**Kick-off: 20-litre crop spraying drone**

Farm contractors treat small, wet and sloping fields that a tractor damages or can't reach. They need a battery-powered multirotor sprayer that two people can carry and one can operate. We plan 20,000 a year.

**Work**
- It carries 20 litres (20 kg) of spray and applies up to 15 litres a minute.
- The pilot sets droplet size from the remote, from 100 to 400 microns, independently of flow.
- It meters the dose on each side, and does not drip once spraying stops.
- It follows the ground and detects obstacles ahead and behind.

**Flight**
- It weighs 32 kg with its battery and an empty tank.
- Full thrust is at least 1.8 times the loaded weight.
- It hovers for five minutes with a full tank and lands with 20% of its charge.
- With rotors turning, it stays inside a 3 x 3 m take-off mat.

**Battery**
It uses our field pack: 52.2 V, 15.5 Ah, 6.6 kg, 114 x 210 x 182 mm under its handle. The pack is lifted out by hand.

**Transport**
Packed with its blades on, it fits 1.25 x 1.1 m of pickup bed, 0.9 m high. One person makes it ready in two minutes without tools.

**Environment**
It meets dust, pesticide, fertiliser and a daily hosing down. Core electronics are sealed to IP67.

**Cost**
The factory cost aim is 3,000 dollars without the pack.

**Making**
We are a mid-sized drone maker with our own assembly hall, electronics line and test field. Our suppliers cover composites, welding, machining, sheet metal, castings, forgings, drawn and extruded stock, plastics, rubber, springs and surface treatment. Motors, sensors and fluid components can be bought.

## Design

**What the load asks of the rotors**

I expect about 36 kg dry, so I size for 56.2 kg loaded, or 551 N. Each of four rotors may give 290 N, so full thrust is 1,160 N, 2.1 times the weight. That 290 N is also the load case for arm, hinge and frame.

**Four rotors or six**

Two rows of three rotors on a 3 m mat can be at most 1.0 m across, giving 4.7 m² of disc. They also need half as many motors, controllers and hinges again. Four could be 1.5 m across, but their arms would be about 97 mm longer than mine. Folded, they would need 1.28 m of the 1.25 m allowed. I choose four rotors of 1,270 mm, with 5.07 m² of disc. The price is that the drone cannot stay level after losing a motor. With a full tank it then falls: two opposite rotors give 580 N against 551 N, but only for seconds and before the arms grow heavier. The flight controller therefore keeps it within a boundary that the pilot sets, no more than 10 m above the ground and no faster than 7 m/s. Everyone, the pilot too, stays 30 m outside. A fall from 10 m lasts √(2 x 10 / 9.81) = 1.4 s and carries it 10 m. The other 20 m are for the push of the rotors still turning, an allowance to be tested.

Ideal hover power is 551 N x 6.7 m/s = 3.7 kW. At 60% overall efficiency that is 6.1 kW, or 117 A. Using 80% of the pack gives 15.5 x 0.8 x 60 / 117 = 6.4 minutes.

**Arms that pass each other**

An arm is 659 mm from motor to hinge and the frame is only 470 mm long, so folded front and rear arms overlap. Their roots are stepped 32 mm in height. With upright hinge axes the 48 mm tubes would collide. I therefore roll the front hinges 16° to fold down and the rear hinges 9° to fold up. Folded through 133°, the tubes have about 74 mm between them at their clips. The front arms go first.

Each tube is drawn 6061-T6, 48 x 2 mm. At the socket's mouth the moment is 290 N x 0.5985 m = 174 N m, which gives 54 MPa against about 240 MPa yield. The rivet holes lie inside the socket. Even if the tube carried everything there, 56 MPa x 3 for the hole is 170 MPa. The tip bends 3.9 mm. Carbon and epoxy would save about 0.9 kg over four arms at equal stiffness, but a rolled tube costs several times as much. The cost aim decides for aluminium.

**A latch against thrust**

The rear arm is the hard case, because thrust and the rotor's reaction both try to fold it. Thrust gives 191 N m x sin 9° = 30 N m and the reaction adds 18 N m. Over the 76 mm from pivot to latch that is 630 N. A plain screw clamp would hold, but it is slow and can be left half tight. I use a cam lever that stops 25° past dead centre and pulls through disc springs. They are squeezed 0.92 mm at about 1,000 N/mm, so the latch holds 920 N when new. The springs can follow 0.52 mm of wear, but that leaves (0.92 - 0.52) x 1,000 = 400 N, and full thrust would part the stop faces. A worn latch therefore misses: it needs more preload or a harder cam seat than acetal. A sprung pawl catches the lever, and a magnet in the lever tells the controller that it is shut.

Fork and root are forged and milled. Under thrust, an 8 mm hardened pivot takes the pull and the stop face the pressure.

**A bolted frame**

A welded 6061 frame would lose much of its temper beside the welds and need straightening. I bolt extruded 50 x 20 mm beams to four extruded corners. Two 8 mm spring pins locate each lap. The crossbeams' laps see the larger moment, 290 N x 0.611 m = 177 N m. On pins 31 mm apart that is 5.7 kN each, or about 120 MPa of bearing stress in the beam's 6 mm land and 180 MPa in the corner's 4 mm wing.

**Tank in the middle, pack behind**

Side tanks would need two fillers and could empty unevenly. One blow-moulded HDPE tank drops between the beams and hangs by its shoulder on two load cells. The liquid's centre lies about 47 mm ahead of the frame's. If the dry drone balances at the frame's centre, emptying the tank moves the centre of gravity by 20 x 47 / 56.2 = 17 mm. The pack slides down two guides behind it onto a cradle, and its blade contacts enter a socket.

**From tank to droplet**

A pressure nozzle ties droplet size to flow. A spinning disc lets speed set the size, so an 84 mm grooved disc hangs under each rear motor in the rotor's wash. Each side has its own magnetically coupled pump, meter channel and shut-at-rest valve. Only the rear arms need hoses. The atomizer cup is aluminium, to carry its motor's heat into the wash.

**Direct drive**

In hover each rotor takes about 1.3 kW at 1,450 rpm, or 8.6 N m. The chosen 59 rpm/V outrunner is rated at 10 N m. It gives 0.16 N m per ampere, so 112 A gives the 18 N m peak. No reducer is needed. Two 6002 bearings carry the shaft, and a circlip under the lower one takes the thrust. The blades fold on shoulder screws between PTFE washers.

**Tools that 20,000 a year pay for**

- Beams, corners and motor mounts are extrusions, sawn and drilled in jigs.
- Decks, electronics cases and leg sockets are die-cast A380, drafted for the die. One deck serves nose and tail.
- Covers are moulded ASA; guards and blades are glass-filled nylon, the blades' thick roots cored.
- Cradle, lids and arm holders are stamped sheet.
- Skids are bent 24 x 1.5 mm tube.

The rotor motors' stators and magnet rings are bought and go into our own bases and bells. Atomizer motors, pump drives, valves, flow meter, load cells, radars, cameras and antennas are bought whole. Two radars and a stereo camera watch ground and obstacles.

**Leads across the fold**

Power and bus leads cross each hinge in a 25 mm conduit; at the rear, the atomizer's lead and hose share it. The conduit is fast in the fork and slides in the arm, where loose turns give slack. Speed controllers hang under the tubes near the motors, in moving air. Their sealed plugs pass the conduit, so an arm or controller comes off alone. The long runs lie inside the side beams.

A lead chafed in a hinge could burn before a pack fuse that passes four peaks of 88 A. Each arm therefore has its own 100 A fuse, soldered to the power board and potted with it. It is rated above the arm's peak, since blowing in flight would drop the drone. A short of 1,000 A would overheat the 6 mm² lead in about (115 x 6 / 1,000)² = 0.5 s, and the fuse must open sooner. The price of potting is that a blown fuse costs a power module.

**Building and servicing**

The frame is pinned and bolted first, then takes the battery cradle with meter and valves. Arms are completed on the bench and hung in their forks. Decks, boards, covers and landing gear follow. The leak-tested tank is lowered in, then the pack, and the blades go on last. The outlet filter unscrews from below and drains the tank.

**Check against the brief**

- 20 litres: met by estimate, 21 litres under the roof.
- 32 kg: missed. The estimate is 36.2 kg, and the aluminium tubes are part of it. Shared by two people, that is 18 kg each. Carbon tubes would recover only 0.9 of the 4.2 kg over. Does the buyer accept 36.2 kg, plus what stiffer arms add?
- Thrust: 2.1 times the weight by calculation; to be tested. It draws 4 x 88 = 352 A; can the buyer's pack give that?
- Five-minute hover: 6.4 minutes calculated; to be tested.
- Take-off mat: met, 2.59 x 2.67 m.
- Packed size: length met at 1.09 m. Width of about 0.98 m, set by the splayed front blades, and height of about 0.78 m are estimates to be checked.
- Field pack: met; it lifts out by its handle.
- 15 litres a minute: estimated at 16.6 for both pumps; to be tested.
- Droplet size, dose, ground following and obstacle sensing: to be tested.
- Dripping: not shown. The valves sit under the battery, and the hose beyond them can drain through the lower disc. Whether they must move to the atomizers has to be settled first, then tested.
- IP67 and hosing down: gaskets, potting and sealed plugs are provided; to be tested.
- Pesticide and fertiliser: not shown. EPDM hoses and seals swell in oil-based products, and ASA and polycarbonate can crack. Materials must be checked against the buyer's list of products.
- Two minutes without tools: to be tested.
- 20,000 a year: served by the tooled processes above.
- 3,000 dollars: not costed; the parts list must be priced before release. Aluminium tubes, the shared deck and moulded blades serve it.

Weak spots remain. With 3 kg at its tip, an arm rings at about 25 Hz, close to the rotors' 24 turns a second in hover. Rotors must be balanced and the first sample needs a vibration run. Shaken in every hover, an arm could still crack, so it needs a wider, stiffer tube, with sockets and clips to match. Hinge included, it must ring well between those 24 turns and the 2 x 24 x √(36.2 / 56.2) = 39 blade passes a second with an empty tank. That is missed. For 31 Hz the tube alone needs (31 / 25)² = 1.5 times its stiffness. How much the hinge gives, and from it the tube's width and wall, has still to be worked out. Glass-filled blades are softer than carbon-filled ones; their bending, twist and fatigue at 290 N a rotor, with the nylon damp, are still to be calculated. Whether the arms' fuses outlast the peak when warm, and open before a chafed lead burns, is to be tested. The power board's copper must carry about 30 A an arm in hover; the 88 A peak is for seconds only and is untested.

The model below still lacks the stiffer tubes and a latch that holds when worn, and they hold up its release.

design.py (build123d, millimetres) builds the pieces and their assembly, and ends with product, the parts list, where each made piece names the folder of its shop programs. Part 1 of 4:

FILE: design.py
"""Folding crop spraying quadcopter, 20 litres. +x points to the tail, -y is the aircraft's left side."""
import math
from collections import namedtuple
from functools import cache

from build123d import *


UP, DOWN, AFT, FORE, RIGHT, LEFT = (0, 0, 1), (0, 0, -1), (1, 0, 0), (-1, 0, 0), (0, 1, 0), (0, -1, 0)
BOTH = (1, -1)
PITCH = {3: 0.5, 4: 0.7, 5: 0.8, 6: 1, 8: 1.25, 10: 1, 20: 1.5}
CLEAR = {3: 3.4, 4: 4.5, 5: 5.5, 6: 6.6}
COVE, SEAT_COVE, RIB_COVE = 1, 0.7, 0.5  # inside radii of mouldings: between walls, beside a seat, at the roots of ribs
SHUT_OFF = 3  # the lean of edges along which cavity and core meet

# Layout
ROTOR_X, ROTOR_Y, ROTOR_D = 658, 702, 1270
ARM_ANGLE = 49  # from the centre line
ARM_L, FORK_L = 659, 26  # motor to hinge face, hinge face to the frame's pad
BEAM_Z, ARM_STEP = 548, 16  # the rear arms lie one step above the beams' middle, the front arms one below
CANT = {-1: -16, 1: 9}  # hinges are rolled about their arms: the front ones fold down, the rear ones up
FOLD = 133
Arm = namedtuple("Arm", "name end side spin azimuth")  # end: -1 front; side: 1 right; spin: 1 counterclockwise
ARMS = [Arm("M1", -1, 1, 1, -30), Arm("M2", -1, -1, -1, 5), Arm("M3", 1, -1, 1, -84), Arm("M4", 1, 1, -1, -3)]

# Frame
BEAM_H, BEAM_W, BEAM_WALL, BEAM_LAND, BEAM_FLANGE, BEAM_WEB = 50, 20, 2, 6, 5, 12  # the outer wall's two lands and the flanges take the threads
FRAME_X, FRAME_Y = 235, 155  # outer faces of crossbeams and side beams
SIDE_END, CROSS_END = 165, 115  # where the beams meet the corners
BEAM_TOP, BEAM_Y = BEAM_Z + BEAM_H / 2, FRAME_Y - BEAM_W / 2
CORNER_H, CORNER_WALL, PAD_W, PAD_T, PAD_HOLE = 86, 3, 84, 9, 36
WING_L, WING_T, WING_SCREWS, WING_ROW = 44, 4, (11, 37), 12
LAP_PIN_D, LAP_PIN_L, LAP_PIN_AT, LAP_PIN_ROW = 8, 10, 24, 15.5  # two spring pins locate each lap and carry the arm's moment
PORT_X, PORT_Y, PORT_DX, PORT_DY = 202, 140, 29, 18  # four screw ports in each corner
HARNESS_X, HARNESS_Y, HARNESS_Z, HARNESS_D, DUCT_D, DUCT_Z = 213, 88, 27, 24, 16, 11
CAP_T, ANTENNA_X = 2, 212
DECK_T, DECK_L, DECK_W, DECK_H, DECK_FLANGE = 3, 104, 141, 48, 3.5
DECK_SCREWS = [(y, z * WING_ROW) for y in (-58, 0, 58) for z in BOTH]
POSTS = [(x, y) for x in (14, 97) for y in (-56, 56)]  # the standoffs that carry the covers
DECK_MID, DECK_Z = 55.5, BEAM_Z - BEAM_H / 2
PANEL_X, PANEL_Y, PANEL_D, PANEL_BOSS, PANEL_PLUG_L = 17, (30, 47), 10, 3, 22  # sealed sockets and vents under the avionics case
HOLDER_X, HOLDER_T, HOLDER_SCREWS = 14, 3, [(x, z) for x in (32, 50) for z in (-14, 14)]
CLIP_W, CLIP_R, CLIP_T, CLIP_RIB, CLIP_SCREWS, CLIP_MOUTH, CLIP_BEAD = 24, 27, 6, 9, [(-40, 8), (-40, -8)], 45, 8
CLIP_SKEW = 1.5  # a folded tube crosses its clip aslant

# Arm hinge, about the arm's axis z with the pivot toward +x
PIVOT_X, PIVOT_D, PIVOT_L, KNUCKLE_R, KNUCKLE_Y, SPACER_T = 36, 8, 78, 9, 26, 1.6
FORK_FLANGE, FORK_TAIL, HINGE_OD, HINGE_BORE = 11, 7, 58, 39  # the flange is thinner under the latch, where the pin goes in
FORK_SCREWS = [(x, y) for x in (-19, 19) for y in (-29.5, 29.5)]  # close to the ears: the screw beside the lower ear takes most of the arm's moment
LINER_SEAT, LINER_L, LINER_LIP, CONDUIT_D, CONDUIT_L, GUIDE_BORE = 41, 5, 3, 25, 110, 30  # the leads cross the fold in a conduit, fast in the fork and sliding in the arm
ROOT_L, ROOT_FLOOR, ROOT_BORE, RIVET_Z, RIVET_HOLE, ROOT_SEAT = 60.5, 5, 48.2, 38, 4.9, 26.5
LATCH_X, LATCH_Z, STUD_L, LATCH_PIN_D, LATCH_PIN_L, PIN_FLAT, SLOT_W, SLOT_MILL = -40, -12, 80, 10, 23, 4.6, 10, 8
CAM_R, CAM_THROW, CAM_PAST, CAM_SEAT_T, LEVER_L, LEVER_W, LEVER_SLOT = 12, 3, 25, 2.5, 92, 24, 13.2  # shut, the cam stands 25 degrees past its dead centre
LINK_SWING, LEVER_OPEN = 14.3, 102
STUD_Z, EYE_Z = LATCH_Z + PIN_FLAT, ROOT_L + CAM_SEAT_T + CAM_R + CAM_THROW * math.cos(math.radians(CAM_PAST))
LATCH_BOLT_L, SHIM_T, STACK_FREE = 20, 1, 10.2
LATCH_GIVE = EYE_Z - PIN_FLAT - STUD_Z - STUD_L  # wear that the springs take up
STACK_L = LATCH_BOLT_L - SHIM_T - 2 * PIN_FLAT - LATCH_GIVE
KEEPER_AT, KEEPER_W, KEEPER_T, KEEPER_BARB, KEEPER_BEND = 71, 14, 2.5, 1.5, 6  # the lever's safety catch, along the lever
KEEPER_Z, SENSOR_D, SENSOR_L, MAGNET_Z = EYE_Z + KEEPER_AT, 6, 16, 1
STOCK = 1  # on the machined faces of forgings

# Arm and motor head, about the motor's axis on the tube's centre line, +x outboard
TUBE_D, TUBE_WALL = 48, 2
MOUNT_L, MOUNT_W, MOUNT_TOP, MOUNT_DECK, MOUNT_PAD, MOUNT_LUG, MOUNT_LOW = 62, 88, 28, 5, 33, 11, -42
MOTOR_SCREWS = [(x, y) for x in (-18, 18) for y in (-38, 38)]
MOUNT_SLIT, CLAMP_X, CLAMP_Z, GUARD_X, FEED_D = 2, 25, -34, 22, 18
GUARD_Z, GUARD_SEAM, GUARD_ROWS = -12, 0.15, [(-1, -66, 92, 46, 12, 32), (48, -63, 64, 44, 12, 22), (62, -46, 46, 30, 10, 14)]
BASE_D, BASE_T, POST_D, POST_H, STATOR_Z, BEARING_Z, POST_BORE, VENT_R, VENT_D = 100, 7, 40, 42, 14, 4, 28, 38, 17
STATOR_D, STATOR_H, SLOTS, MAGNETS = 100, 28, 36, 42
SHAFT_D, BEARING_D, BEARING_W = 15, 32, 9  # bearing 6002-2RS, clearance C3
SHAFT_SEAT, BEARING_SEAT, PRELOAD_GAP = SHAFT_D - 0.02, BEARING_D - 0.02, 1  # f6 and N7: the shaft slides in, and retaining compound sets under a wave washer's preload
BELL_D, BELL_SPIGOT, BELL_PLATE, HUB_D, HUB_H, HUB_PCD, PILOT_D = 112, 107, (7, 11), 44, 20, 30, 20
COOLER_D, COOLER_T, COOLER_PCD, COOLER_GAP, COOLER_SKIRT = 156, 2, 90, 6, -8  # the gap leads from the bell's vents to the rim
PLATE_T, BLADE_X, ROOT_T, ROOT_R, WASHER_T, BLADE_SWING = 4, 42, 14, 18, 1, 105.4
BLADE_BUSH_D, BLADE_BOLT_L, BLADE_SPRING_H, BOLT_WASHER_T = 12, 25, 1, 1.6  # the nut clamps both plates on a steel bush
BLADE_L, BLADE_WALL = ROTOR_D / 2 - BLADE_X, 3.8
BLADE_ROWS = [  # along the span, leading edge, trailing edge, pitch, thickness, thickness at the edges, rise
    (24, 18, -18, 0, 12.5, 10, 0), (50, 20, -23, 8, 9.5, 4.5, 0), (90, 27, -41, 18, 6.2, 1.6, 1), (150, 34, -58, 20, 5.6, 1.2, 3),
    (230, 33, -56, 16, 5.2, 1.2, 6), (330, 29, -48, 12.5, 4.6, 1.2, 10), (440, 24, -39, 10, 4, 1.2, 15),
    (530, 19, -32, 8.5, 3.2, 1.2, 19), (BLADE_L, 8, -28, 8, 2.4, 1.2, 22)]

# Sealed case of the speed controllers and the avionics
CASE_L, CASE_W, CASE_H, CASE_WALL, FIN_H, ESC_X = 130, 72, 30, 2.2, 4, -134
CASE_SCREWS = [(x, y) for x in (-56, -12, 56) for y in (-31, 31)]
BOARD_T, TAIL_BOARD_T = 1.6, 2
BOARD_SCREWS, BOARD_LIFT, CASE_BOARD = [(x, y) for x in (-38, 52) for y in (-20, 20)], 7, (120, 52, BOARD_T)
LID_T, GASKET_T, GROMMET_D, SUPPLY_X, PHASE_X, LAMP_X, HOOD_X = 2, 1, 22, -35, 27, -52, (-22, 65)
CASE_BAND, CASE_VENT_X, CASE_VENT_Z = 12, 42, -18
HEAT_X, PAD_FIT, PHASE_PITCH, GASKET_FIT, CUSHION_FIT, CUSHION_X, WAY_PCD = (14.5, 37.5), 0.8, 11, 0.8, 0.8, (-20, 48), 12
DAMPER_H, PLUG_D, PLUG_L = 6, 10, 36  # the plugs pass every bush and the conduit
LEAD_HOLE, PHASE_PADS, SUPPLY_PADS = 4.4, [(PHASE_X, k * PHASE_PITCH) for k in (-1, 0, 1)], [(SUPPLY_X + 3, pole * 5.2) for pole in BOTH]
TAIL_BOARD, BOARD_PINS = (68, 96, TAIL_BOARD_T), [(x, y) for x in (-30, 30) for y in (-44, 44)]
BATTERY_HOLE, BATTERY_PADS = 6, {pole: [(-14, pole * y) for y in (10.5, 18.5)] for pole in BOTH}
POT_FOOT, POT_EAR, POT_BOARD_Z, POT_RESIN, POT_SCREWS = 3.5, 6, 9, 6, [(x, s * y) for x, y in ((-43, 27), (43, 38)) for s in BOTH]  # potting trays; in the nose their holes lie outside the gasket
ARM_PLUGS = {(a.name, pole): (6 - 12 * a.end + 5.5 * pole, 37 * a.side) for a in ARMS for pole in BOTH}
ARM_FUSES, FUSE = [(ARM_PLUGS[a.name, 1][0], 8 * a.side) for a in ARMS], (7, 12, 5)  # in line with the arms' positive sockets, under the resin
SPRAY_PLUGS, SPRAY_SUPPLY = {1: (25, -22), -1: (14, -22)}, {pole: (20, 4.5 * pole) for pole in BOTH}
FLIGHT_SOCKETS = {"Sensor supply": (-50, 0), "Flight supply": (-27, -19), "Radar": (-51, 12), "Vision": (-51, -12), "Camera": (-35, 12), "Radio": (-35, -12),
                  **{f"Controller {a.name}": (44, 12 - 8 * k) for k, a in enumerate(ARMS)}}
PANEL_PORTS = {"Sensor supply": (1, 1, -1), "Flight supply": (-1, 1, -1), "Radar": (1, 0, -1), "Vision": (-1, 0, -1), "Camera": (-1, 0, 0), "Radio": (1, 0, 0),
               **{f"Controller {a.name}": (a.side, 1, int(a.end < 0)) for a in ARMS}}  # side, row, and place toward the tail
POWER_SOCKETS = {"Flight": (-27, -30), "Sensors": (-27, 30), "Battery data": (-27, 0), "Spray data": (-27, -14)}
SPRAY_SOCKETS = {"Atomizer": (0, 39), "Pump": (-25, 12), "Valve": (-12, 20), "Load cell": (-25, 28),  # one of these on each side
                 "Rear radar": (-11, 5.5), "Flow meter": (-25, 0), "Level": (-11, -7), "Data": (26, -15)}

# Faceted shells: rows of height, first x, last x, half width, corner cut at the first and at the last x
WALL, EDGE_R, SEAM_Z = 2, 8, 548
COVER_X = FRAME_X + WING_T + 2
NOSE_TOP = [(SEAM_Z - 1, -406, -121, 150, 78, 10), (582, -403, -123, 148, 77, 10), (608, -366, -136, 116, 52, 10)]
NOSE_LOW = [(SEAM_Z + 1, -406, -COVER_X, 150, 78, 10), (518, -402, -COVER_X - 2, 146, 76, 10), (480, -374, -COVER_X - 5, 108, 48, 10)]
TAIL_TOP = [(SEAM_Z - 1, 197, 356, 134, 10, 58), (594, 199, 353, 131, 10, 57), (618, 203, 346, 116, 10, 50)]
TAIL_LOW = [(SEAM_Z + 1, COVER_X, 356, 134, 10, 58), (475, COVER_X + 3, 348, 80, 10, 14)]
VISION_W, VISION_H, VISION_SCREWS, RADIO_SCREWS = 124, 30, [(97, -25), (97, 25)], [(40, 0), (71, 0)]
SCREW_SEAL = (3.6, 7.5, 1)  # bonded seals M3 under the radio's screws, whose heads lie inside the avionics case
RADAR_X, RADAR_H, CAMERA_X, CAMERA_SCREWS = -312, 164, -300, (-16, 16)
LINK_X, LINK_Y = -353, 44  # the radio link's antennas
TAIL_PANEL, PANEL_SINK = (66, 84), 2
COVER_GATES, COVER_GATE, GATE_RELIEF = {-1: (-290, NOSE_TOP[0][3] - 1.6), 1: (TAIL_TOP[0][2] - 1.6, 0)}, (8, 1.8), 0.7

# Tank and pumps
TANK_WALL, TANK_R, SHOULDER_Z, TANK_TOP, TANK_FLOOR = 2.5, 12, 585, 708, 300
TANK_HEAD = [(SHOULDER_Z, -178, 72, 156, 80, 42), (676, -175, 69, 150, 77, 41), (TANK_TOP, -148, 46, 118, 58, 32)]
TANK_BODY = [(630, -158, 53, 130, 60, 29), (366, -180, 74, 130, 82, 50), (TANK_FLOOR, -102, 30, 80, 26, 26)]  # 21 litres under the roof: 20, and 5% of air
NECK_X, NECK_D, NECK_H, CAP_H, CAP_WALL, BREATHER_D = -38, 130, 18, 22, 3, 12
SEAL_T, SEAL_FIT, FOAM_T, FOAM_FIT, STRAINER_T = 2, 1.6, 3, 2, 0.6  # rubber and foam seals, free and as fitted
PORT_SEAL_T, PORT_SEAL_FIT = 4, 3.1  # between meter and valve: thick enough to take up the play of their screws
LUG_W, LUG_T, LUG_DROP, CAP_TURN = 24, 2.2, 9, 66.8  # the cap's bayonet
TANK_STOP_W, TANK_STOP_T, TANK_STOP_SCREWS = 56, 4, [(-16, 0), (16, 0)]
SUMP_X, SUMP_H, LEVEL_X, LEVEL_D, CELL_X, CELL_PITCH = -16, 34, -68, 12, -58, 110
SUMP_D, SUMP_BORE, SUMP_LOW, SUMP_FLANGE, SUMP_SCREWS, RIVET_NUT_D, RIVET_NUT_HEAD = 26.5, 18, -26, 4, (-24, 24), 13, 1
SUMP_PORT, SUMP_SPIGOT, SUMP_SPIGOT_L = 26, 22, 7  # a grommet seals radially between the floor's hole and the pumps' spigot, however the floor gives
PUMP_END, PUMP_BORE, PUMP_WALL, PUMP_FLANGE, DRIVE_FLANGE, PUMP_PCD, OUTLET_Y, OUTLET_L = 37, 40, 2.5, 62, 3.5, 54, 26, 46
PUMP_Z, PUMP_COVE = TANK_FLOOR - SEAL_FIT - SUMP_H, PUMP_WALL / 2
HOSE_D, HOSE_GRIP, BARB_D, BARB_BORE, SMALL_SHAFT = 10, 11, 8, 5.5, 6
SPIGOT_BORE = 6  # of the pumps' outlets and the atomizers' inlets

# Battery bay
BATTERY_X, BATTERY, CRADLE_Z, CRADLE_T, CRADLE_W, CRADLE_Y = 136, (114, 210, 182), 445, 2.5, 64, 131
GUIDE_X, GUIDE_W, GUIDE_H, GUIDE_Z, GUIDE_SCREWS = 124, 74, 172, 544, [(x, z) for x in (-22, 22) for z in (-70, -36)]
CRADLE_SCREWS, CRADLE_SCREW_Y, VALVE_Y, SOCKET_SCREWS = (-18, 18), 143.8, 79.5, (-52, -41, 41, 52)
METER_SCREWS = [(x, y) for x in (-14, 14) for y in (-VALVE_Y, 0, VALVE_Y)]
CATCH_Z, CATCH_W, CATCH_H, CATCH_STROKE, SOCKET_GAP = 606, 14, 10, 5, 1.5  # the pack stands on the cradle alone, clear of its socket

# Landing gear
SKID_D, SKID_WALL, SKID_R, FOOT_D, FOOT_L, FOOT_X, BAR_D = 24, 1.5, 60, 32, 32, (-196, 367), 18
SOCKET_T, SOCKET_H, SOCKET_BORE, SOCKET_BOLT_Z, SOCKET_SEAT, SOCKET_OUT = 4, 34, SKID_D + 0.2, 20, 14.5, {-1: 0, 1: 50}
SKID = [(-PORT_X, PORT_Y, 485), (-PORT_X, PORT_Y, 438), (-294, 232, 16), (-156, 232, 16), (-22, 218, 98), (222, 218, 98), (328, 232, 16), (484, 232, 16),
        (PORT_X + SOCKET_OUT[1], PORT_Y, 464), (PORT_X + SOCKET_OUT[1], PORT_Y, 517)]
BAR_Z, TEE_L, TEE_REACH, TEE_BOLT, TEE_WALL, REAR_RADAR_SCREWS = {-1: 216, 1: 200}, 46, 46, 31, 3, (-30, 30)

# Atomizer, down from the top of its stalk
STALK_L, STALK_ROOF, STALK_D, BELLY_D, CUP_H, CUP_D, FEED_COVER_D, HOSE_EXIT = 160, 4, 42, 58, 66, 41, 80, -104
STALK_SCREWS, CUP_PCD, SPINNER_PCD, FEED_X, DISC_D, DISC_Z = [(x, y) for x in (-13, 13) for y in (-6, 6)], 66, 25, 28, 84, -247
FEED_DUCT_D, FEED_DUCT_Z, FEED_SKIRT, FEED_RING, WEIR_D = 7, -5, -10, (10.4, 16), 24  # the liquid runs inward to a ring round the shaft

Hole = namedtuple("Hole", "at along d depth kind", defaults=["drill"])  # kind: drill, flat (bottom), ream or tap
Swath = namedtuple("Swath", "start end d floor")  # a straight pass of an end mill


# ---------------------------------------------------------------- sketches and features

def sin(degrees):
    return math.sin(math.radians(degrees))


def cos(degrees):
    return math.cos(math.radians(degrees))


def circle_of(count, d, first=0):
    return [(d / 2 * cos(first + 360 * k / count), d / 2 * sin(first + 360 * k / count)) for k in range(count)]


def outline(points, r=0):
    """A polygon with rounded corners; a point's third number is its own radius."""
    if sum(a[0] * b[1] - a[1] * b[0] for a, b in zip(points, points[1:] + points[:1])) < 0:
        points = points[::-1]
    with BuildSketch() as sketch:
        Polygon(*[p[:2] for p in points], align=None)
        for p in points:
            if radius := (p[2] if len(p) > 2 else r):
                fillet(sketch.vertices().sort_by_distance((p[0], p[1], 0))[0], radius)
    return sketch.face()


def mirrored(half):
    """Completes an outline that is symmetric about its x axis."""
    return half + [(p[0], -p[1], *p[2:]) for p in half[::-1] if p[1]]


def oblong(w, h, r=0, x=0, y=0):
    return outline(mirrored([(-w / 2, h / 2), (w / 2, h / 2)]), r).moved(Location((x, y)))


def disc(d, x=0, y=0):
    return Face(Wire.make_circle(d / 2, Plane((x, y, 0))))


def pad(sketches, z0, z1, draft=0, mode=Mode.ADD, on=Plane.XY):
    """Extrudes sketches from z0 to z1 above a plane; they narrow by the draft on the way."""
    solids = []
    for sketch in sketches if isinstance(sketches, list) else [sketches]:
        solid = Solid.extrude(sketch, (0, 0, abs(z1 - z0)))
        if draft:
            solid = solid.draft(solid.faces() - solid.faces().filter_by(Plane.XY), Plane.XY, draft)
        solids.append((solid if z1 > z0 else solid.mirror(Plane.XY)).moved(on.location * Location((0, 0, z0))))
    if mode != Mode.PRIVATE:
        add(solids, mode=mode)
    return solids[0]


def pocket(sketches, z0, z1, draft=0, on=Plane.XY):
    pad(sketches, z0, z1, draft, Mode.SUBTRACT, on)


def edges_at(part, z):
    return part.edges().filter_by(lambda edge: all(abs((edge @ t).Z - z) < 0.01 for t in (0, 0.3, 0.7)))


def creases(part, before):
    """The sharp edges along which the last feature meets the body as it was before."""
    flanks = {}
    for face in part.faces():
        for edge in face.edges():
            flanks.setdefault(edge, []).append(face.normal_at(edge @ 0.5))
    skin, old = before.shell(), Compound(before.edges())
    return [edge for edge, normals in flanks.items() if normals[0].get_angle(normals[-1]) > 30 and skin.distance_to(edge @ 0.5) < 0.01 < old.distance_to(edge @ 0.37)]


def lug(plan, side, low, high, draft):
    """A lug with this view from the side, drafted both ways from the parting at z = 0."""
    flank = pad(side, -100, 100, mode=Mode.PRIVATE, on=Plane.XZ)
    for z in (low, high):
        add((pad(plan, 0, z, draft, Mode.PRIVATE) & flank).solids())


def turned(profile, r=0, mode=Mode.ADD, at=Location()):
    """Revolves a profile of (radius, z) about z."""
    add(Solid.revolve(outline(profile, r).moved(Plane.XZ.location), 360, Axis.Z).moved(at), mode=mode)


def drill(holes):
    for h in holes:
        core, deep = (h.d - PITCH[h.d], h.depth + 2.5 * PITCH[h.d]) if h.kind == "tap" else (h.d, h.depth)
        runout = [(core / 2, h.depth), (core / 2, deep)] if h.kind == "tap" else []
        point = 0 if h.kind == "flat" else 0.3 * core
        turned([(0, 0), (h.d / 2, 0), (h.d / 2, h.depth), *runout, (0, deep + point)], mode=Mode.SUBTRACT, at=Plane(h.at, z_dir=h.along).location)


def mill(swaths, to):
    for s in swaths:
        (x0, y0), (x1, y1) = s.start, s.end
        with BuildSketch() as slot:
            with Locations(((x0 + x1) / 2, (y0 + y1) / 2)):
                SlotCenterToCenter(math.dist(s.start, s.end), s.d, rotation=math.degrees(math.atan2(y1 - y0, x1 - x0)))
        pocket(slot.face(), s.floor, to)


@cache
def facets(rows, r, inset):
    points, way = [], 1 if rows[-1][0] > rows[0][0] else -1
    for k, (z, x0, x1, half, c0, c1) in enumerate(rows):
        x0, x1, half, c0, c1 = x0 + r, x1 - r, half - r, c0 - r / 2, c1 - r / 2
        z -= way * r * (k == len(rows) - 1)
        points += [(x, y, z) for x, y in mirrored([(x0, half - c0), (x0 + c0, half), (x1 - c1, half), (x1, half - c1)])]
    with BuildPart() as core:
        ConvexPolyhedron(points, align=None)
    return core.solid().offset_3d(None, r - inset, kind=Kind.ARC)


def faceted(rows, inset=0, r=EDGE_R):
    """A faceted solid through eight-sided rows, all edges rounded; with an inset, the room inside a wall."""
    return facets(tuple(rows), r, inset)


def bent_tube(points, d, wall, r):
    with BuildPart() as tube:
        with BuildLine() as path:
            FilletPolyline(*points, radius=r)
        with BuildSketch(Plane(points[0], z_dir=Vector(points[1]) - Vector(points[0]))):
            Circle(d / 2)
            Circle(d / 2 - wall, mode=Mode.SUBTRACT)
        sweep(path=path.wire())
    return tube.part


def make_ring(bore, d, height):
    with BuildPart() as ring:
        Cylinder(d / 2, height, align=(Align.CENTER, Align.CENTER, Align.MIN))
        pocket(disc(bore), 0, height)
    return ring.part


def spot(frame, *point):
    return (frame * Location(Vector(*point))).position


def heading(frame, *way):
    return spot(frame, *way) - frame.position


def seat(at, z, x=None):
    return Plane(at, x_dir=x, z_dir=z).location


def arm_frame(a):
    return seat((a.end * ROTOR_X, a.side * ROTOR_Y, BEAM_Z + a.end * ARM_STEP), UP, (a.end * cos(ARM_ANGLE), a.side * sin(ARM_ANGLE), 0))


def hinge_on_arm(a):
    return seat((-ARM_L, 0, 0), AFT, (0, a.end * a.side * cos(CANT[a.end]), sin(CANT[a.end])))


def hinge_frame(a):
    return arm_frame(a) * hinge_on_arm(a)


def corner_frame(a):
    return Location((a.end * PORT_X, a.side * PORT_Y, BEAM_Z + a.end * ARM_STEP))


def moved_holes(frame, holes):
    return [h._replace(at=tuple(spot(frame, h.at)), along=tuple(heading(frame, h.along))) for h in holes]


def clip_place(end):
    """y and z of the clip that takes a folded right arm, and the tilt that turns its mouth to the coming arm."""
    a = next(a for a in ARMS if (a.end, a.side) == (end, 1))
    folded = hinge_frame(a) * Pos(PIVOT_X, 0, 0) * Rot(0, FOLD, 0) * Pos(-PIVOT_X, 0, 0)
    way = heading(folded, UP)
    centre = folded.position + way * ((HOLDER_X - CLIP_W / 2 - folded.position.X) / way.X)
    back, play = heading(folded, FORE), CLIP_R - TUBE_D / 2
    tilt = round(math.degrees(math.atan2(back.Z, back.Y)))
    return round(centre.Y + play * cos(tilt), 1), round(centre.Z + play * sin(tilt), 1), tilt


# ---------------------------------------------------------------- frame

def beam_section(out):
    """Across the beam, with the lands toward out."""
    wall, land, flange = out * (BEAM_W / 2 - BEAM_WALL), out * (BEAM_W / 2 - BEAM_LAND), BEAM_H / 2 - BEAM_FLANGE
    hollow = outline(mirrored([(-wall, flange), (land, flange), (land, BEAM_WEB / 2), (wall, BEAM_WEB / 2)]), 1.5)
    return Face(oblong(BEAM_W, BEAM_H, 0.5).outer_wire(), [hollow.outer_wire()])


def tank_stops():
    """x of the stops before and behind the tank's body; their flanks clear its cut corners by 1.5."""
    _, x0, x1, half, c0, c1 = TANK_BODY[0]
    reach = TANK_STOP_W / 2 + 1 - (FRAME_Y - BEAM_W - half)
    return x0 + c0 - reach, x1 - c1 + reach


def side_beam_holes(side):
    face = side * BEAM_W / 2
    wings = [(e * (SIDE_END - s), z * WING_ROW) for e in BOTH for s in WING_SCREWS for z in BOTH]
    pins = [Hole((e * (SIDE_END - LAP_PIN_AT), face, z * LAP_PIN_ROW), (0, -side, 0), LAP_PIN_D, 7) for e in BOTH for z in BOTH]
    on_top = [(CELL_X + e * CELL_PITCH / 2, 0) for e in BOTH] + [(GUIDE_X + x, side * (CRADLE_SCREW_Y - BEAM_Y)) for x in CRADLE_SCREWS]
    return (pins + [Hole((x, face, z), (0, -side, 0), 6, 9, "tap") for x, z in wings] + [Hole((x, face, z), (0, -side, 0), 4, 8, "tap") for x, z in HOLDER_SCREWS]
            + [Hole((x, y, BEAM_H / 2), DOWN, 4, 8, "tap") for x, y in on_top]
            + [Hole((x + dx, 0, -BEAM_H / 2), UP, 4, 8, "tap") for x in tank_stops() for dx, _ in TANK_STOP_SCREWS])


def make_side_beam(side):
    with BuildPart() as beam:
        pad(beam_section(side), -SIDE_END, SIDE_END, on=Plane.YZ)
        drill(side_beam_holes(side))
    return beam.part


def crossbeam_holes():
    spots = [(6, e * (CROSS_END - s), z * WING_ROW) for e in BOTH for s in WING_SCREWS for z in BOTH] + [(5, y, z) for y, z in DECK_SCREWS]
    pins = [Hole((BEAM_W / 2, e * (CROSS_END - LAP_PIN_AT), z * LAP_PIN_ROW), FORE, LAP_PIN_D, 7) for e in BOTH for z in BOTH]
    return [Hole((BEAM_W / 2, y, z), FORE, d, 9, "tap") for d, y, z in spots] + [Hole((0, y, BEAM_H / 2), DOWN, 4, 8, "tap") for y in SOCKET_SCREWS] + pins


def make_crossbeam():
    with BuildPart() as beam:
        pad(beam_section(1), -CROSS_END, CROSS_END, on=Plane.XZ)
        drill(crossbeam_holes())
    return beam.part


def pad_point(along, out=0):
    """A point of the right rear hinge pad, from the middle of that corner's ports."""
    back = ARM_L + FORK_L - out
    return ROTOR_X - PORT_X - back * cos(ARM_ANGLE) + along * sin(ARM_ANGLE), ROTOR_Y - PORT_Y - back * sin(ARM_ANGLE) - along * cos(ARM_ANGLE)


PORTS = [(x * PORT_DX, y * PORT_DY) for x in BOTH for y in BOTH]
CORNER_IN, CORNER_OUT = (SIDE_END - PORT_X, CROSS_END - PORT_Y), (FRAME_X - PORT_X, FRAME_Y - PORT_Y)


def corner_section(a):
    (x0, y0), (x1, y1), w, lobe = CORNER_IN, CORNER_OUT, CORNER_WALL, 4.5
    outer = [(x0 - WING_L, y1), (x0, y1, 0), (x0, y0), (x1, y0, 0), (x1, y0 - WING_L), (x1 + WING_T, y0 - WING_L), (x1 + WING_T, y0 + 4, 20),
             (*pad_point(PAD_W / 2), 2), (*pad_point(-PAD_W / 2), 2), (x0 - 3, y1 + WING_T, 3), (x0 - WING_L, y1 + WING_T)]
    px, py = PORT_DX - lobe, PORT_DY - lobe
    void = [(x0 + w, -py), (-px, -py), (-px, y0 + w), (px, y0 + w), (px, -py), (x1, -py), (x1, py), (px, py), pad_point(28, -PAD_T),
            pad_point(-33, -PAD_T), (-PORT_DX - 3, PORT_DY + lobe), (-px, PORT_DY + lobe), (-px, py), (x0 + w, py)]
    outer, void = ([(a.end * p[0], a.side * p[1], *p[2:]) for p in points] for points in (outer, void))
    return Face(outline(outer, 0.5).outer_wire(), [outline(void, 2.5).outer_wire()])


def wing_holes(a, d=CLEAR[6], places=WING_SCREWS, row=WING_ROW):
    (x0, y0), (x1, y1), rows = CORNER_IN, CORNER_OUT, [z * row - a.end * ARM_STEP for z in BOTH]
    return ([Hole((a.end * (x0 - s), a.side * (y1 + WING_T), z), (0, -a.side, 0), d, 5) for s in places for z in rows]
            + [Hole((a.end * (x1 + WING_T), a.side * (y0 - s), z), (-a.end, 0, 0), d, 5) for s in places for z in rows])


def pin_holes(a):
    return wing_holes(a, LAP_PIN_D, [LAP_PIN_AT], LAP_PIN_ROW)


DUCT_Y = FRAME_Y - (BEAM_W + BEAM_LAND - BEAM_WALL) / 2


def harness_holes(a):
    return [Hole((a.end * (HARNESS_X - PORT_X), a.side * CORNER_IN[1], a.end * HARNESS_Z), (0, a.side, 0), HARNESS_D, CORNER_WALL + 1, "flat"),
            Hole((a.end * (CORNER_OUT[0] + WING_T), a.side * (HARNESS_Y - PORT_Y), a.end * HARNESS_Z), (-a.end, 0, 0), HARNESS_D, WING_T + 1, "flat")]


def duct_holes(a):
    return [Hole((a.end * CORNER_IN[0], a.side * (DUCT_Y - PORT_Y), z * DUCT_Z - a.end * ARM_STEP), (a.end, 0, 0), DUCT_D, CORNER_WALL + 1, "flat") for z in BOTH]


def corner_holes(a):
    on_pad = [Hole((0, 0, -FORK_L), DOWN, PAD_HOLE, PAD_T + 1, "flat")] + [Hole((x, y, -FORK_L), DOWN, 6, PAD_T + 2, "tap") for x, y in FORK_SCREWS]
    ports = [Hole((x, y, z * CORNER_H / 2), (0, 0, -z), 4, 14, "tap") for x, y in PORTS for z in BOTH]
    return moved_holes(corner_frame(a).inverse() * hinge_frame(a), on_pad) + harness_holes(a) + duct_holes(a) + wing_holes(a) + pin_holes(a) + ports


def make_corner(a):
    with BuildPart() as corner:
        pad(corner_section(a), -CORNER_H / 2, CORNER_H / 2)
        drill(corner_holes(a))
    return corner.part


def make_corner_cap():
    (x0, y0), (x1, y1) = CORNER_IN, CORNER_OUT
    with BuildPart() as cap:
        pad(outline([(x0, y0), (x1 + WING_T, y0), pad_point(PAD_W / 2), pad_point(-PAD_W / 2), (x0, y1 + WING_T)], 3), 0, CAP_T)
        pocket([disc(CLEAR[4], *p) for p in PORTS] + [disc(8.5, ANTENNA_X - PORT_X)], 0, CAP_T)
    return cap.part


def on_deck(points):
    """Places of the avionics case, which lies across the deck with its fins up."""
    return [(DECK_MID + y, x) for x, y in points]


PANEL_PLACES = [(DECK_MID + k * PANEL_X, s * y) for k in (-1, 0, 1) for y in PANEL_Y for s in BOTH]  # two vents, then ten sockets
DECK_HOLES = [Hole((x, y, -PANEL_BOSS), UP, PANEL_D, PANEL_BOSS + DECK_T + 2, "tap") for x, y in PANEL_PLACES] + [
    Hole((0, y, BEAM_H / 2 + z), AFT, CLEAR[5], DECK_FLANGE + 2) for y, z in DECK_SCREWS]
DECK_SEATS = [(DECK_FLANGE + (DECK_H - BEAM_H / 2 - z + 2.5) * sin(1), y, BEAM_H / 2 + z) for y, z in DECK_SCREWS]  # on the flange's draft


def deck_blank():
    """A floor, a flange on the crossbeam and a gusset at each side."""
    small, large = on_deck(CASE_SCREWS) + RADIO_SCREWS + VISION_SCREWS, POSTS + [(DECK_MID + x, y) for x, y in POT_SCREWS]
    with BuildPart() as blank:
        pad(oblong(2 * DECK_L, DECK_W, 3), 0, DECK_H, 1)
        with BuildPart(mode=Mode.SUBTRACT) as room:
            pad(oblong(2 * DECK_L, DECK_W - 5, 3, DECK_L + DECK_FLANGE), DECK_H, DECK_T, 1)
            fillet(room.edges().group_by(Axis.Z)[0], 1)
        pad(outline([(0, 0), (DECK_L, 0), (DECK_L, 9), (12, DECK_H), (0, DECK_H)]), -DECK_W, DECK_W, mode=Mode.INTERSECT, on=Plane.XZ)
        pad([disc(15, *p) for p in PANEL_PLACES], 0, -PANEL_BOSS, 3)
        pocket([disc(CLEAR[3], *p) for p in small] + [disc(CLEAR[4], *p) for p in large], 0, DECK_T)
    return blank.part


def make_deck():
    with BuildPart() as deck:
        add(deck_blank())
        drill(DECK_HOLES)
    return deck.part


HOLDER_FOOT, HOLDER_H = 46, 48


def holder_blade():
    """Outline and holes of the holder's blade, out from the beam's face and up from its middle."""
    holes = {}
    for end in BOTH:
        y, z, tilt = clip_place(end)
        holes[end] = [tuple(spot(Location((y - FRAME_Y, z - BEAM_Z), tilt), p))[:2] for p in CLIP_SCREWS]
    (y1, z1), (y0, z0), m, h = holes[1][0], holes[-1][1], 8, HOLDER_H / 2
    points = [(20, h, 8), (y1 - m, z1 + m, 5), (holes[1][1][0] + m, z1 + m, 5), (holes[-1][0][0] + m, z0 - m, 5), (y0 - m, z0 - m, 5), (20, -h, 8)]
    window = [(24, 12, 4), (y1 - 6, z1 - 34, 4), (y0 - 6, z0 + 34, 4), (24, -14, 4)]
    return points, window, holes[1] + holes[-1]


def make_arm_holder(side):
    t, h, (points, window, holes) = HOLDER_T, HOLDER_H / 2, holder_blade()
    with BuildPart() as holder:
        pad(outline([(0, 10), (0, 0, 2 * t), (HOLDER_FOOT, 0), (HOLDER_FOOT, t), (t, t, t), (t, 10)]), -h, h)
        fillet(holder.edges().filter_by(Axis.Y).group_by(Axis.X)[-1], t)
        pad(outline([(10, -h), (10, h)] + points), 0, t, on=Plane.YZ)
        pocket([outline(window)] + [disc(CLEAR[4], *p) for p in holes], 0, t, on=Plane.YZ)
        pocket([disc(CLEAR[4], x - HOLDER_X, z) for x, z in HOLDER_SCREWS], -t, 0, on=Plane.XZ)
        if side < 0:
            mirror(about=Plane.XZ, mode=Mode.REPLACE)
    return holder.part


def make_arm_clip():  # hard TPU, 72 Shore D; the rib stiffens the jaws, whose beads hold the tube against the back and let go at about 100 N
    bead_y = (CLIP_MOUTH + CLIP_BEAD) / 2
    bead_x = TUBE_D / 2 - CLIP_R + math.sqrt((TUBE_D + CLIP_BEAD) ** 2 / 4 - (bead_y - CLIP_SKEW) ** 2)
    with BuildPart() as clip:
        pad(disc(2 * (CLIP_R + CLIP_T)), 0, CLIP_W, 0.5)
        pad(disc(2 * (CLIP_R + CLIP_T + CLIP_RIB), -6), 0, CLIP_T, 0.5)
        pocket([disc(2 * CLIP_R)] + [disc(CLEAR[4], *p) for p in CLIP_SCREWS], CLIP_W, -1, 0.5)
        pocket(outline(mirrored([(0, 18), (40, 32)])), CLIP_W, -1, 0.5)
        pad([disc(CLIP_BEAD, bead_x, s * bead_y) for s in BOTH], 0, CLIP_W, 0.5)
    return clip.part


# ---------------------------------------------------------------- arm hinge and latch

FORK_GAP = KNUCKLE_Y + SPACER_T + 0.05
FORK_FLANKS = [Swath((PIVOT_X - 10, s * y), (PIVOT_X + 18, s * y), 10, -11) for s in BOTH for y in (FORK_GAP - 5, PIVOT_L / 2 + 5)]
SLOT_PASSES = [s * (SLOT_W - SLOT_MILL) / 2 for s in BOTH]
FORK_SLOT = [Swath((LATCH_X - 3.2, y), (LATCH_X + 4, y), SLOT_MILL, LATCH_Z - 7) for y in SLOT_PASSES]
ROOT_FLANKS = [Swath((PIVOT_X - 9, s * (KNUCKLE_Y + 5)), (PIVOT_X + 18, s * (KNUCKLE_Y + 5)), 10, 14) for s in BOTH]
ROOT_FLATS = [Swath((-16, s * (ROOT_SEAT + 10)), (8, s * (ROOT_SEAT + 10)), 20, RIVET_Z - 7) for s in BOTH]
ROOT_SLOT_FLOOR, FORK_BLOCK_TOP, SEAT_PEGS = LATCH_X + 4.65, LATCH_Z + 9, [(LATCH_X + 7, s * 9) for s in BOTH]
FORK_HOLES = [Hole((x, y, -FORK_L), UP, CLEAR[6], FORK_FLANGE + 1) for x, y in FORK_SCREWS] + [
    Hole((PIVOT_X, PIVOT_L / 2, 0), LEFT, PIVOT_D, PIVOT_L + 2, "ream"), Hole((LATCH_X, 14, LATCH_Z), LEFT, LATCH_PIN_D, 28, "ream")]
ROOT_HOLES = [Hole((0, s * ROOT_SEAT, RIVET_Z), (0, -s, 0), RIVET_HOLE, 5) for s in BOTH] + [Hole((x, y, ROOT_L), DOWN, 3, 4) for x, y in SEAT_PEGS] + [
    Hole((PIVOT_X, KNUCKLE_Y, 0), LEFT, PIVOT_D, 2 * KNUCKLE_Y + 2, "ream")]


def fork_blank():
    back = -FORK_L - STOCK
    with BuildPart() as blank:
        pad(outline(mirrored([(-53, 14), (-24, 39), (20, 39), (24, 42.5), (48, 42.5)]), 4), back, FORK_FLANGE - FORK_L, 3)
        pocket(oblong(60, 100, 0, -56), FORK_FLANGE - FORK_L, FORK_TAIL - FORK_L, 45)
        pad(disc(HINGE_OD + 1), back, STOCK, 3)
        for s in BOTH:
            ear = pad(oblong(22, 17, 3, PIVOT_X, s * 33.5), back, KNUCKLE_R + 1, 3, Mode.PRIVATE)
            crown = outline([(PIVOT_X - 13, back), (PIVOT_X - 8.5, KNUCKLE_R, 8), (PIVOT_X + 8.5, KNUCKLE_R, 8), (PIVOT_X + 13, back)])
            add((ear & pad(crown, -50, 50, mode=Mode.PRIVATE, on=Plane.XZ)).solids())
        pad(oblong(30, 25, 4, LATCH_X + 3), back, FORK_BLOCK_TOP, 3)
        pocket(disc(HINGE_BORE), STOCK, back, 3)
    return blank.part


def make_hinge_fork():
    with BuildPart() as fork:
        add(fork_blank())
        pocket(oblong(140, 140), -FORK_L, -FORK_L - 5)
        pocket(disc(HINGE_OD), 0, KNUCKLE_R + 1)
        pocket(disc(LINER_SEAT), 0, -LINER_L - 0.5)
        mill(FORK_FLANKS + FORK_SLOT, KNUCKLE_R + 1)
        drill(FORK_HOLES)
    return fork.part


def root_blank():
    top = ROOT_L + STOCK
    with BuildSketch() as ear:
        Polygon((8, 0), (PIVOT_X, 0), (PIVOT_X + KNUCKLE_R * cos(35), KNUCKLE_R * sin(35)), (18, 41), (8, 41), align=None)
        with Locations((PIVOT_X, 0)):
            Circle(KNUCKLE_R)
    with BuildPart() as blank:
        pad(disc(HINGE_OD), 0, top, 2)
        pad(disc(HINGE_OD), 0, -STOCK, 3)
        for s in BOTH:
            lug(oblong(50, 13, 0, 28, s * (KNUCKLE_Y - 5.5)), ear.face(), -12, 45, 2)
        pad(oblong(32, 30, 4, LATCH_X + 4), 0, top, 2)
        pocket(disc(ROOT_BORE - 2 * STOCK), top, ROOT_FLOOR + STOCK, 2)
        pocket(disc(HINGE_BORE), ROOT_FLOOR + STOCK, -STOCK, 3)
    return blank.part


def make_arm_root():
    with BuildPart() as root:
        add(root_blank())
        pocket(oblong(140, 140), ROOT_L, ROOT_L + 5)
        pocket(disc(HINGE_OD + 1), 0, -KNUCKLE_R)
        r = ROOT_BORE / 2
        turned([(0, ROOT_FLOOR), (r, ROOT_FLOOR), (r, ROOT_L - 0.5), (r + 0.5, ROOT_L), (0, ROOT_L)], mode=Mode.SUBTRACT)
        pocket(disc(LINER_SEAT), 0, ROOT_FLOOR)
        mill(ROOT_FLANKS, -KNUCKLE_R - 1)
        mill(ROOT_FLATS, ROOT_L)
        pocket(oblong(30, SLOT_W, 0, ROOT_SLOT_FLOOR - 15), -1, ROOT_L)
        drill(ROOT_HOLES)
    return root.part


def make_hinge_liner(bore):
    """A rounded lip at the stop face: in the fork it lies in a groove of the conduit, in the arm the conduit slides through it."""
    r = LINER_SEAT / 2 - 0.05
    return make_round([(bore / 2, 0, 1.4), (r, 0), (r - 0.05, LINER_L), (r - 2.4, LINER_L), (r - 2.5, LINER_LIP), (bore / 2, LINER_LIP, 1.4)])


SLEEVE_HEAD, SLEEVE_D, PIVOT_WASHER = (15, 4), PIVOT_D - 0.04, (5.3, 15, 1.2)
SLEEVE_HOLE = Hole((0, 0, -PIVOT_L), UP, 5, 8, "tap")  # short, so that the pivot is solid where it is in shear


def make_sleeve_nut():
    r, (d, h) = SLEEVE_D / 2, SLEEVE_HEAD
    with BuildPart() as nut:
        turned([(0, -PIVOT_L), (r - 0.3, -PIVOT_L), (r, 0.5 - PIVOT_L), (r, 0), (d / 2, 0), (d / 2, h - 1), (d / 2 - 1, h), (0, h)])
        pocket(hexagon(5), h, h - 3)
        drill([SLEEVE_HOLE])
    return nut.part


PIN_D, PIN_CHAMFER = LATCH_PIN_D - 0.06, 0.5
FORK_PIN, LEVER_PIN = (SLOT_W, Hole((PIN_FLAT, 0, 0), FORE, 5, PIN_D + 2, "tap")), (LEVER_SLOT, Hole((PIN_FLAT, 0, 0), FORE, 6.1, PIN_D + 1))


def make_latch_pin(flat_w, hole):
    """The stud seats on the flat of one pin, the springs' shim on that of the other."""
    with BuildPart() as pin:
        Cylinder(PIN_D / 2, LATCH_PIN_L, rotation=(0, 0, 90))
        chamfer(pin.edges().filter_by(GeomType.CIRCLE), PIN_CHAMFER)
        pocket([oblong(2, PIN_D, 0, s * (PIN_FLAT + 1)) for s in BOTH], -flat_w / 2, flat_w / 2)
        drill([hole])
    return pin.part


LEVER_HOLES = [Hole((0, LEVER_W / 2, 0), LEFT, LATCH_PIN_D, LEVER_W + 2, "ream"), Hole((KEEPER_AT, 0, MAGNET_Z), UP, 5.1, 3, "flat")]
LEVER_BACK = (6.8, 7, 9.5)  # where the back of the channel starts, its underside and its top
CAM_CENTRE = (-CAM_THROW * cos(CAM_PAST), CAM_THROW * sin(CAM_PAST))


def lever_blank():
    start, under, top = LEVER_BACK
    foot = LATCH_X + math.sqrt(TUBE_D**2 - (LEVER_SLOT + 1) ** 2) / 2  # rests on the arm tube
    with BuildSketch() as side:
        with Locations(CAM_CENTRE):
            Circle(CAM_R)
        add(outline([(0, -9, 0), (34, -5, 6), (44, foot), (52, foot), (60, -4, 6), (LEVER_L - 3, -2), (LEVER_L, 0, 0), (LEVER_L - 1, top), (0, top, 0)], 2))
    with BuildPart() as blank:
        lug(oblong(3 * LEVER_L, LEVER_W), side.face(), -18, 14, 1.5)
        pocket(oblong(3 * LEVER_L, LEVER_SLOT + 1), foot, under, 1.2)
        pocket(oblong(40, LEVER_SLOT + 0.3, 0, start - 20), 14, under, 1.2)
        pad(disc(9, KEEPER_AT), under, MAGNET_Z, 3)
    return blank.part


def make_latch_lever():
    with BuildPart() as lever:
        add(lever_blank())
        drill(LEVER_HOLES)
    return lever.part

def make_cam_seat():
    """On the arm root's latch rib. Its lip follows the cam, so that the shut link cannot swing out of the slot."""
    x, t = LATCH_X - CAM_CENTRE[1], CAM_SEAT_T
    with BuildSketch() as side:
        add(outline([(x - 6.5, 0), (LATCH_X + 11, 0), (LATCH_X + 11, t), (x, t), (x, t + 0.9), (x - 6.4, t + 0.9)]))
        add(disc(2 * CAM_R + 2, x, t + CAM_R + 1), mode=Mode.SUBTRACT)
    with BuildPart() as cam_seat:
        lug(oblong(200, LEVER_W + 1.5), side.face(), t, 2 * t, 1)
        pocket(oblong(30, SLOT_W, 0, ROOT_SLOT_FLOOR - 14.7), 0, 2 * t, -1)
        pad([disc(3.1, *p) for p in SEAT_PEGS], 0, -3)
    return cam_seat.part


PAWL_Y, PAWL_ROOT = LEVER_W / 2 + 0.4, -26


def make_latch_keeper():
    """A collar on the arm tube. Its pawl snaps over the shut lever and must be pressed aside; its bridge holds the lock sensor."""
    t, y, hook, roof = KEEPER_T, PAWL_Y, LATCH_X - LEVER_BACK[2] - 0.3, TUBE_WALL - TUBE_D / 2 - SENSOR_L
    pawl = [(-20, y, 0), (hook, y, 0), (hook, y - KEEPER_BARB - 0.6, 0), (hook - 1, y - KEEPER_BARB - 0.6, 0), (hook - 6, y, 0), (hook - 11, y), (hook - 11, y + t), (-18, y + t, 0)]
    with BuildPart() as keeper:
        pad([disc(TUBE_D + 2 * t + 0.4), outline(pawl, 1), oblong(-roof, 12, 2, roof / 2)], 0, KEEPER_W, 0.7)
        pocket([disc(TUBE_D + 0.45), oblong(9, 7, 1, roof + 7)], KEEPER_W, 0, 0.7)
        pocket(disc(SENSOR_D, 0, KEEPER_W / 2), 0, roof, on=Plane.YZ)
    return keeper.part


# ---------------------------------------------------------------- arm, motor and rotor

TUBE_ENDS = (ROOT_FLOOR - ARM_L, MOUNT_L / 2)


def arm_tube_holes(a):
    r = TUBE_D / 2
    holes = moved_holes(hinge_on_arm(a), [Hole((0, s * r, RIVET_Z), (0, -s, 0), RIVET_HOLE, 4) for s in BOTH] + [Hole((-r, 0, KEEPER_Z), AFT, SENSOR_D, 4)])
    holes += [Hole((ESC_X + x, 0, -r), UP, GROMMET_D, 7, "flat") for x in (SUPPLY_X, PHASE_X)]
    holes += [Hole((e * GUARD_X, s * r, 0), (0, -s, 0), CLEAR[4], 4) for e in BOTH for s in BOTH]
    return holes + [Hole((0, 0, -r), UP, FEED_D, 6, "flat")] * (a.end > 0)


def make_arm_tube(a):
    with BuildPart() as tube:
        pad(disc(TUBE_D).rotate(Axis.Z, 45), *TUBE_ENDS, on=Plane.YZ)
        pocket(disc(TUBE_D - 2 * TUBE_WALL).rotate(Axis.Z, 45), *TUBE_ENDS, on=Plane.YZ)
        drill(arm_tube_holes(a))
    return tube.part


MOUNT_HOLES = ([Hole((0, 0, MOUNT_LOW), UP, FEED_D, 22, "flat")] + [Hole((x, y, MOUNT_TOP), DOWN, CLEAR[5], MOUNT_DECK + 1) for x, y in MOTOR_SCREWS]
               + [Hole((e * CLAMP_X, MOUNT_LUG, CLAMP_Z), LEFT, CLEAR[5], MOUNT_LUG - 0.8) for e in BOTH]
               + [Hole((e * CLAMP_X, -MOUNT_LUG, CLAMP_Z), RIGHT, 5, MOUNT_LUG + 3, "tap") for e in BOTH]
               + [Hole((e * GUARD_X, s * MOUNT_PAD, 0), (0, -s, 0), 4, 11, "tap") for e in BOTH for s in BOTH]
               + [Hole((x, y, MOUNT_LOW), UP, 3, 10.5, "tap") for x, y in STALK_SCREWS])


def mount_section():
    under = MOUNT_TOP - MOUNT_DECK
    half = [(MOUNT_TOP, MOUNT_W / 2), (under, MOUNT_W / 2), (under, 17, 1.5), (11, 26, 20), (6, 27.5), (5, MOUNT_PAD), (-5, MOUNT_PAD), (-6, 27.5),
            (-20, 20.5, 24), (-26.5, MOUNT_LUG, 2), (MOUNT_LOW, MOUNT_LUG)]
    with BuildSketch() as section:
        add(outline([(p[1], p[0], *p[2:]) for p in mirrored(half)], 1))
        Circle(TUBE_D / 2 + 0.02, mode=Mode.SUBTRACT)
    return section.face()


def make_motor_mount():
    with BuildPart() as mount:
        pad(mount_section(), -MOUNT_L / 2, MOUNT_L / 2, on=Plane.YZ)
        pocket(oblong(MOUNT_L, MOUNT_SLIT), 0, MOUNT_LOW)
        drill(MOUNT_HOLES)
    return mount.part


def guard_skin(side, inset=0):
    """Half of the guard, z across the arm; y is up for side 1 and down for side -1."""
    with BuildPart() as skin:
        add(faceted(GUARD_ROWS, inset))
        pocket(oblong(400, 400), GUARD_SEAM - inset, -20)
        roof, floor = GUARD_ROWS[-1][0], MOUNT_PAD + WALL - inset
        pocket([disc(11 + 2 * inset, e * GUARD_X, -side * GUARD_Z) for e in BOTH], roof + 1, floor, 1.5)  # screw wells
        fillet(edges_at(skin, floor), SEAT_COVE + inset)
        if inset:
            fillet(edges_at(skin, roof - inset).filter_by(GeomType.CIRCLE), COVE)
    return skin.part


def make_motor_guard(side):
    windows = [[(-36, -3), (-5, -3), (-5, -20), (-28, -20)], [(5, -3), (36, -3), (26, -20), (5, -20)], [(-9, 20), (9, 20), (9, 4), (-9, 4)]]
    vents = [[(67, y - 3), (82, y - 3), (82, y + 3), (67, y + 3)] for y in (-11, 0, 11)]
    with BuildPart() as guard:
        add(guard_skin(side))
        add(guard_skin(side, WALL), mode=Mode.SUBTRACT)
        pocket([outline([(x, side * y) for x, y in w], 2.5) for w in windows + vents], 5, 70)
        pocket([disc(CLEAR[4], e * GUARD_X, -side * GUARD_Z) for e in BOTH], 30, 40)
        drill([Hole((0, side * 35, 0), (0, side, 0), BASE_D + 3, 20, "flat"), Hole((0, -side * 35, 0), (0, -side, 0), STALK_D + 2, 20, "flat"),
               Hole((-55, -side * GUARD_Z, 0), FORE, TUBE_D + 1, 20, "flat")])
    return guard.part


BASE_HOLES = [Hole((x, y, 0), UP, 5, BASE_T + 2, "tap") for x, y in MOTOR_SCREWS] + [
    Hole((e * VENT_R * cos(t), VENT_R * sin(t), 0), UP, VENT_D, BASE_T + 1, "flat") for e in BOTH for t in (-34, 0, 34)]


def base_blank():
    r, top = BASE_D / 2, POST_H + STOCK
    with BuildPart() as blank:
        turned([(11, -STOCK), (r, -STOCK), (r - 0.4, BASE_T, 1.5), (23.5, BASE_T, 3), (23, STATOR_Z + STOCK), (POST_D / 2 + 2, STATOR_Z + STOCK + 1),
                (POST_D / 2 + STOCK, top), (POST_BORE / 2 - STOCK, top)])
    return blank.part


def make_motor_base():
    seat_r, bore, post, low, high, c = BEARING_SEAT / 2, POST_BORE / 2, POST_D / 2 - 0.02, BEARING_Z + BEARING_W, POST_H - PRELOAD_GAP - BEARING_W, 0.5
    with BuildPart() as base:
        add(base_blank())
        turned([(seat_r + c, 0), (60, 0), (60, STATOR_Z), (post, STATOR_Z), (post, POST_H - c), (post - c, POST_H), (seat_r + c, POST_H), (seat_r, POST_H - c),
                (seat_r, high), (bore, high), (bore, low), (seat_r, low), (seat_r, c)], mode=Mode.INTERSECT)
        drill(BASE_HOLES)
    return base.part


COOLER_SCREWS = circle_of(3, COOLER_PCD, 90)
BELL_HOLES = ([Hole((x, y, BELL_PLATE[1]), DOWN, 21, 5, "flat") for x, y in circle_of(6, 76)] + [Hole((x, y, HUB_H), DOWN, 5, 15, "tap") for x, y in circle_of(4, HUB_PCD, 45)]
              + [Hole((x, y, BELL_PLATE[1]), DOWN, 3, 5.5, "tap") for x, y in COOLER_SCREWS])
BELL_NOSE = 3


def bell_blank():
    r, (low, high), hub = BELL_D / 2 + STOCK, BELL_PLATE, HUB_D / 2 + STOCK
    rim = BELL_NOSE - STOCK
    with BuildPart() as blank:
        turned([(0, -STOCK), (11, -STOCK), (12, rim), (hub - 2, rim, 1), (hub, low, 2), (49.5, low), (50, rim), (r - 0.4, rim), (r, high - 2), (r - 0.2, high),
                (hub + 0.4, high), (hub, HUB_H + STOCK), (0, HUB_H + STOCK)])
    return blank.part


def make_motor_bell():
    bore, nose, spigot, hub, (low, high), c = SHAFT_D / 2, PILOT_D / 2, BELL_SPIGOT / 2 - 0.02, HUB_D / 2, BELL_PLATE, 0.5
    with BuildPart() as bell:
        add(bell_blank())
        turned([(bore, 0), (nose, 0), (nose, BELL_NOSE), (spigot - c, BELL_NOSE), (spigot, BELL_NOSE + c), (spigot, low), (BELL_D / 2, low), (BELL_D / 2, high),
                (hub, high), (hub, HUB_H), (bore + c, HUB_H), (bore, HUB_H - c)], mode=Mode.INTERSECT)
        drill(BELL_HOLES)
    return bell.part


SHAFT_GROOVE = BEARING_Z - POST_H  # its upper flank; DIN 471 for 15: 14.3 x 1.1
SHAFT_END, SHAFT_HEAD, SHAFT_PRESS = SHAFT_GROOVE - 3, 3, 0.04


def make_motor_shaft():
    r, tight, head, g = SHAFT_SEAT / 2, (SHAFT_D + SHAFT_PRESS) / 2, PILOT_D / 2 - 0.08, SHAFT_GROOVE
    with BuildPart() as shaft:
        turned([(0, SHAFT_END), (r - 0.5, SHAFT_END), (r, SHAFT_END + 0.5), (r, g - 1.1), (7.15, g - 1.1), (7.15, g), (r, g), (r, 1), (tight, 2), (tight, HUB_H),
                (head, HUB_H), (head, HUB_H + SHAFT_HEAD), (0, HUB_H + SHAFT_HEAD)])
    return shaft.part


def cooler_profile(inset):
    r, top = COOLER_D / 2, COOLER_GAP + COOLER_T - inset
    return [(0, COOLER_SKIRT), (r - inset, COOLER_SKIRT), (r - 0.4 - inset, top - 5, 4 - inset), (BELL_D / 2 + 2, top, 6), (0, top)]


def make_cooling_cover():
    """A centrifugal fan: it stands on six long vanes between the bell's vents, and draws air up through the windings."""
    r, bell = COOLER_D / 2 - 0.9, BELL_D / 2 + 1
    with BuildPart() as vanes:
        for k in range(18):
            start = HUB_D / 2 + 3 if k % 3 == 1 else bell - 5
            pad(oblong(r - start, 1.6, 0, (r + start) / 2).rotate(Axis.Z, 20 * k + 10), COOLER_GAP + 1, COOLER_SKIRT + 2, 1)
        pad([disc(7.5, *p) for p in COOLER_SCREWS], COOLER_GAP + 1, 0, 1)
        pocket(disc(2 * bell), COOLER_SKIRT, 0, 1)
    with BuildPart() as cover:
        turned(cooler_profile(0))
        with BuildPart(mode=Mode.SUBTRACT):
            turned(cooler_profile(COOLER_T))
            add(vanes.solids(), mode=Mode.SUBTRACT)
        pocket([disc(HUB_D + 1)] + [disc(17, s * BLADE_X) for s in BOTH] + [disc(CLEAR[3], *p) for p in COOLER_SCREWS], -1, COOLER_GAP + COOLER_T)
    return cover.part


PLATE_HOLES = [Hole((s * BLADE_X, 0, 0), UP, 8.1, PLATE_T + 1, "ream") for s in BOTH] + [Hole((x, y, 0), UP, 5.2, PLATE_T + 1) for x, y in circle_of(4, HUB_PCD, 45)]


def make_clamp_plate():
    with BuildPart() as plate:
        pad(outline(mirrored([(-BLADE_X - 19, 16), (0, 24, 60), (BLADE_X + 19, 16)]), 15), 0, PLATE_T)
        pocket(disc(PILOT_D), 0, PLATE_T)
        drill(PLATE_HOLES)
    return plate.part


HUB_RING = (36, HUB_D, ROOT_T + 2 * WASHER_T)


def make_hub_ring():
    return make_ring(*HUB_RING)


def blade_line(row, spin, level):
    """Control points across the blade: level 1 is its back, -1 its face and 0 the mean line."""
    x, lead, trail, pitch, thick, edge, rise = row
    camber, swell = 0.05 * (lead - trail) * min(pitch / 8, 1), (thick - edge) / 2
    shape = [(0, 0, 0), (0.06, 0.5, 1.45), (0.4, 1.5, 1.25), (0.75, 0.8, 0.55), (1, 0, 0)]  # chord, camber, swell
    ys = [lead + (trail - lead) * f for f, _, _ in shape]
    return [Vector(x, spin * y, rise + y * sin(pitch) / cos(pitch) + camber * c + level * (edge / 2 + swell * s)) for y, (_, c, s) in zip(ys, shape)]


@cache
def blade_skin(spin):
    sections = []
    for row in BLADE_ROWS:
        back, face = blade_line(row, spin, 1), blade_line(row, spin, -1)
        sections.append(Face(Wire([Edge.make_bezier(*back), Edge.make_line(back[-1], face[-1]), Edge.make_bezier(*face[::-1]), Edge.make_line(face[0], back[0])])))
    with BuildPart() as blade:
        loft(sections)
        for z in BOTH:
            pad(outline(mirrored([(-ROOT_R, ROOT_R + 0.5, ROOT_R), (BLADE_ROWS[0][0] + 3, ROOT_R + 0.5, 0)])), 0, z * ROOT_T / 2, 1.5)
    return blade.part
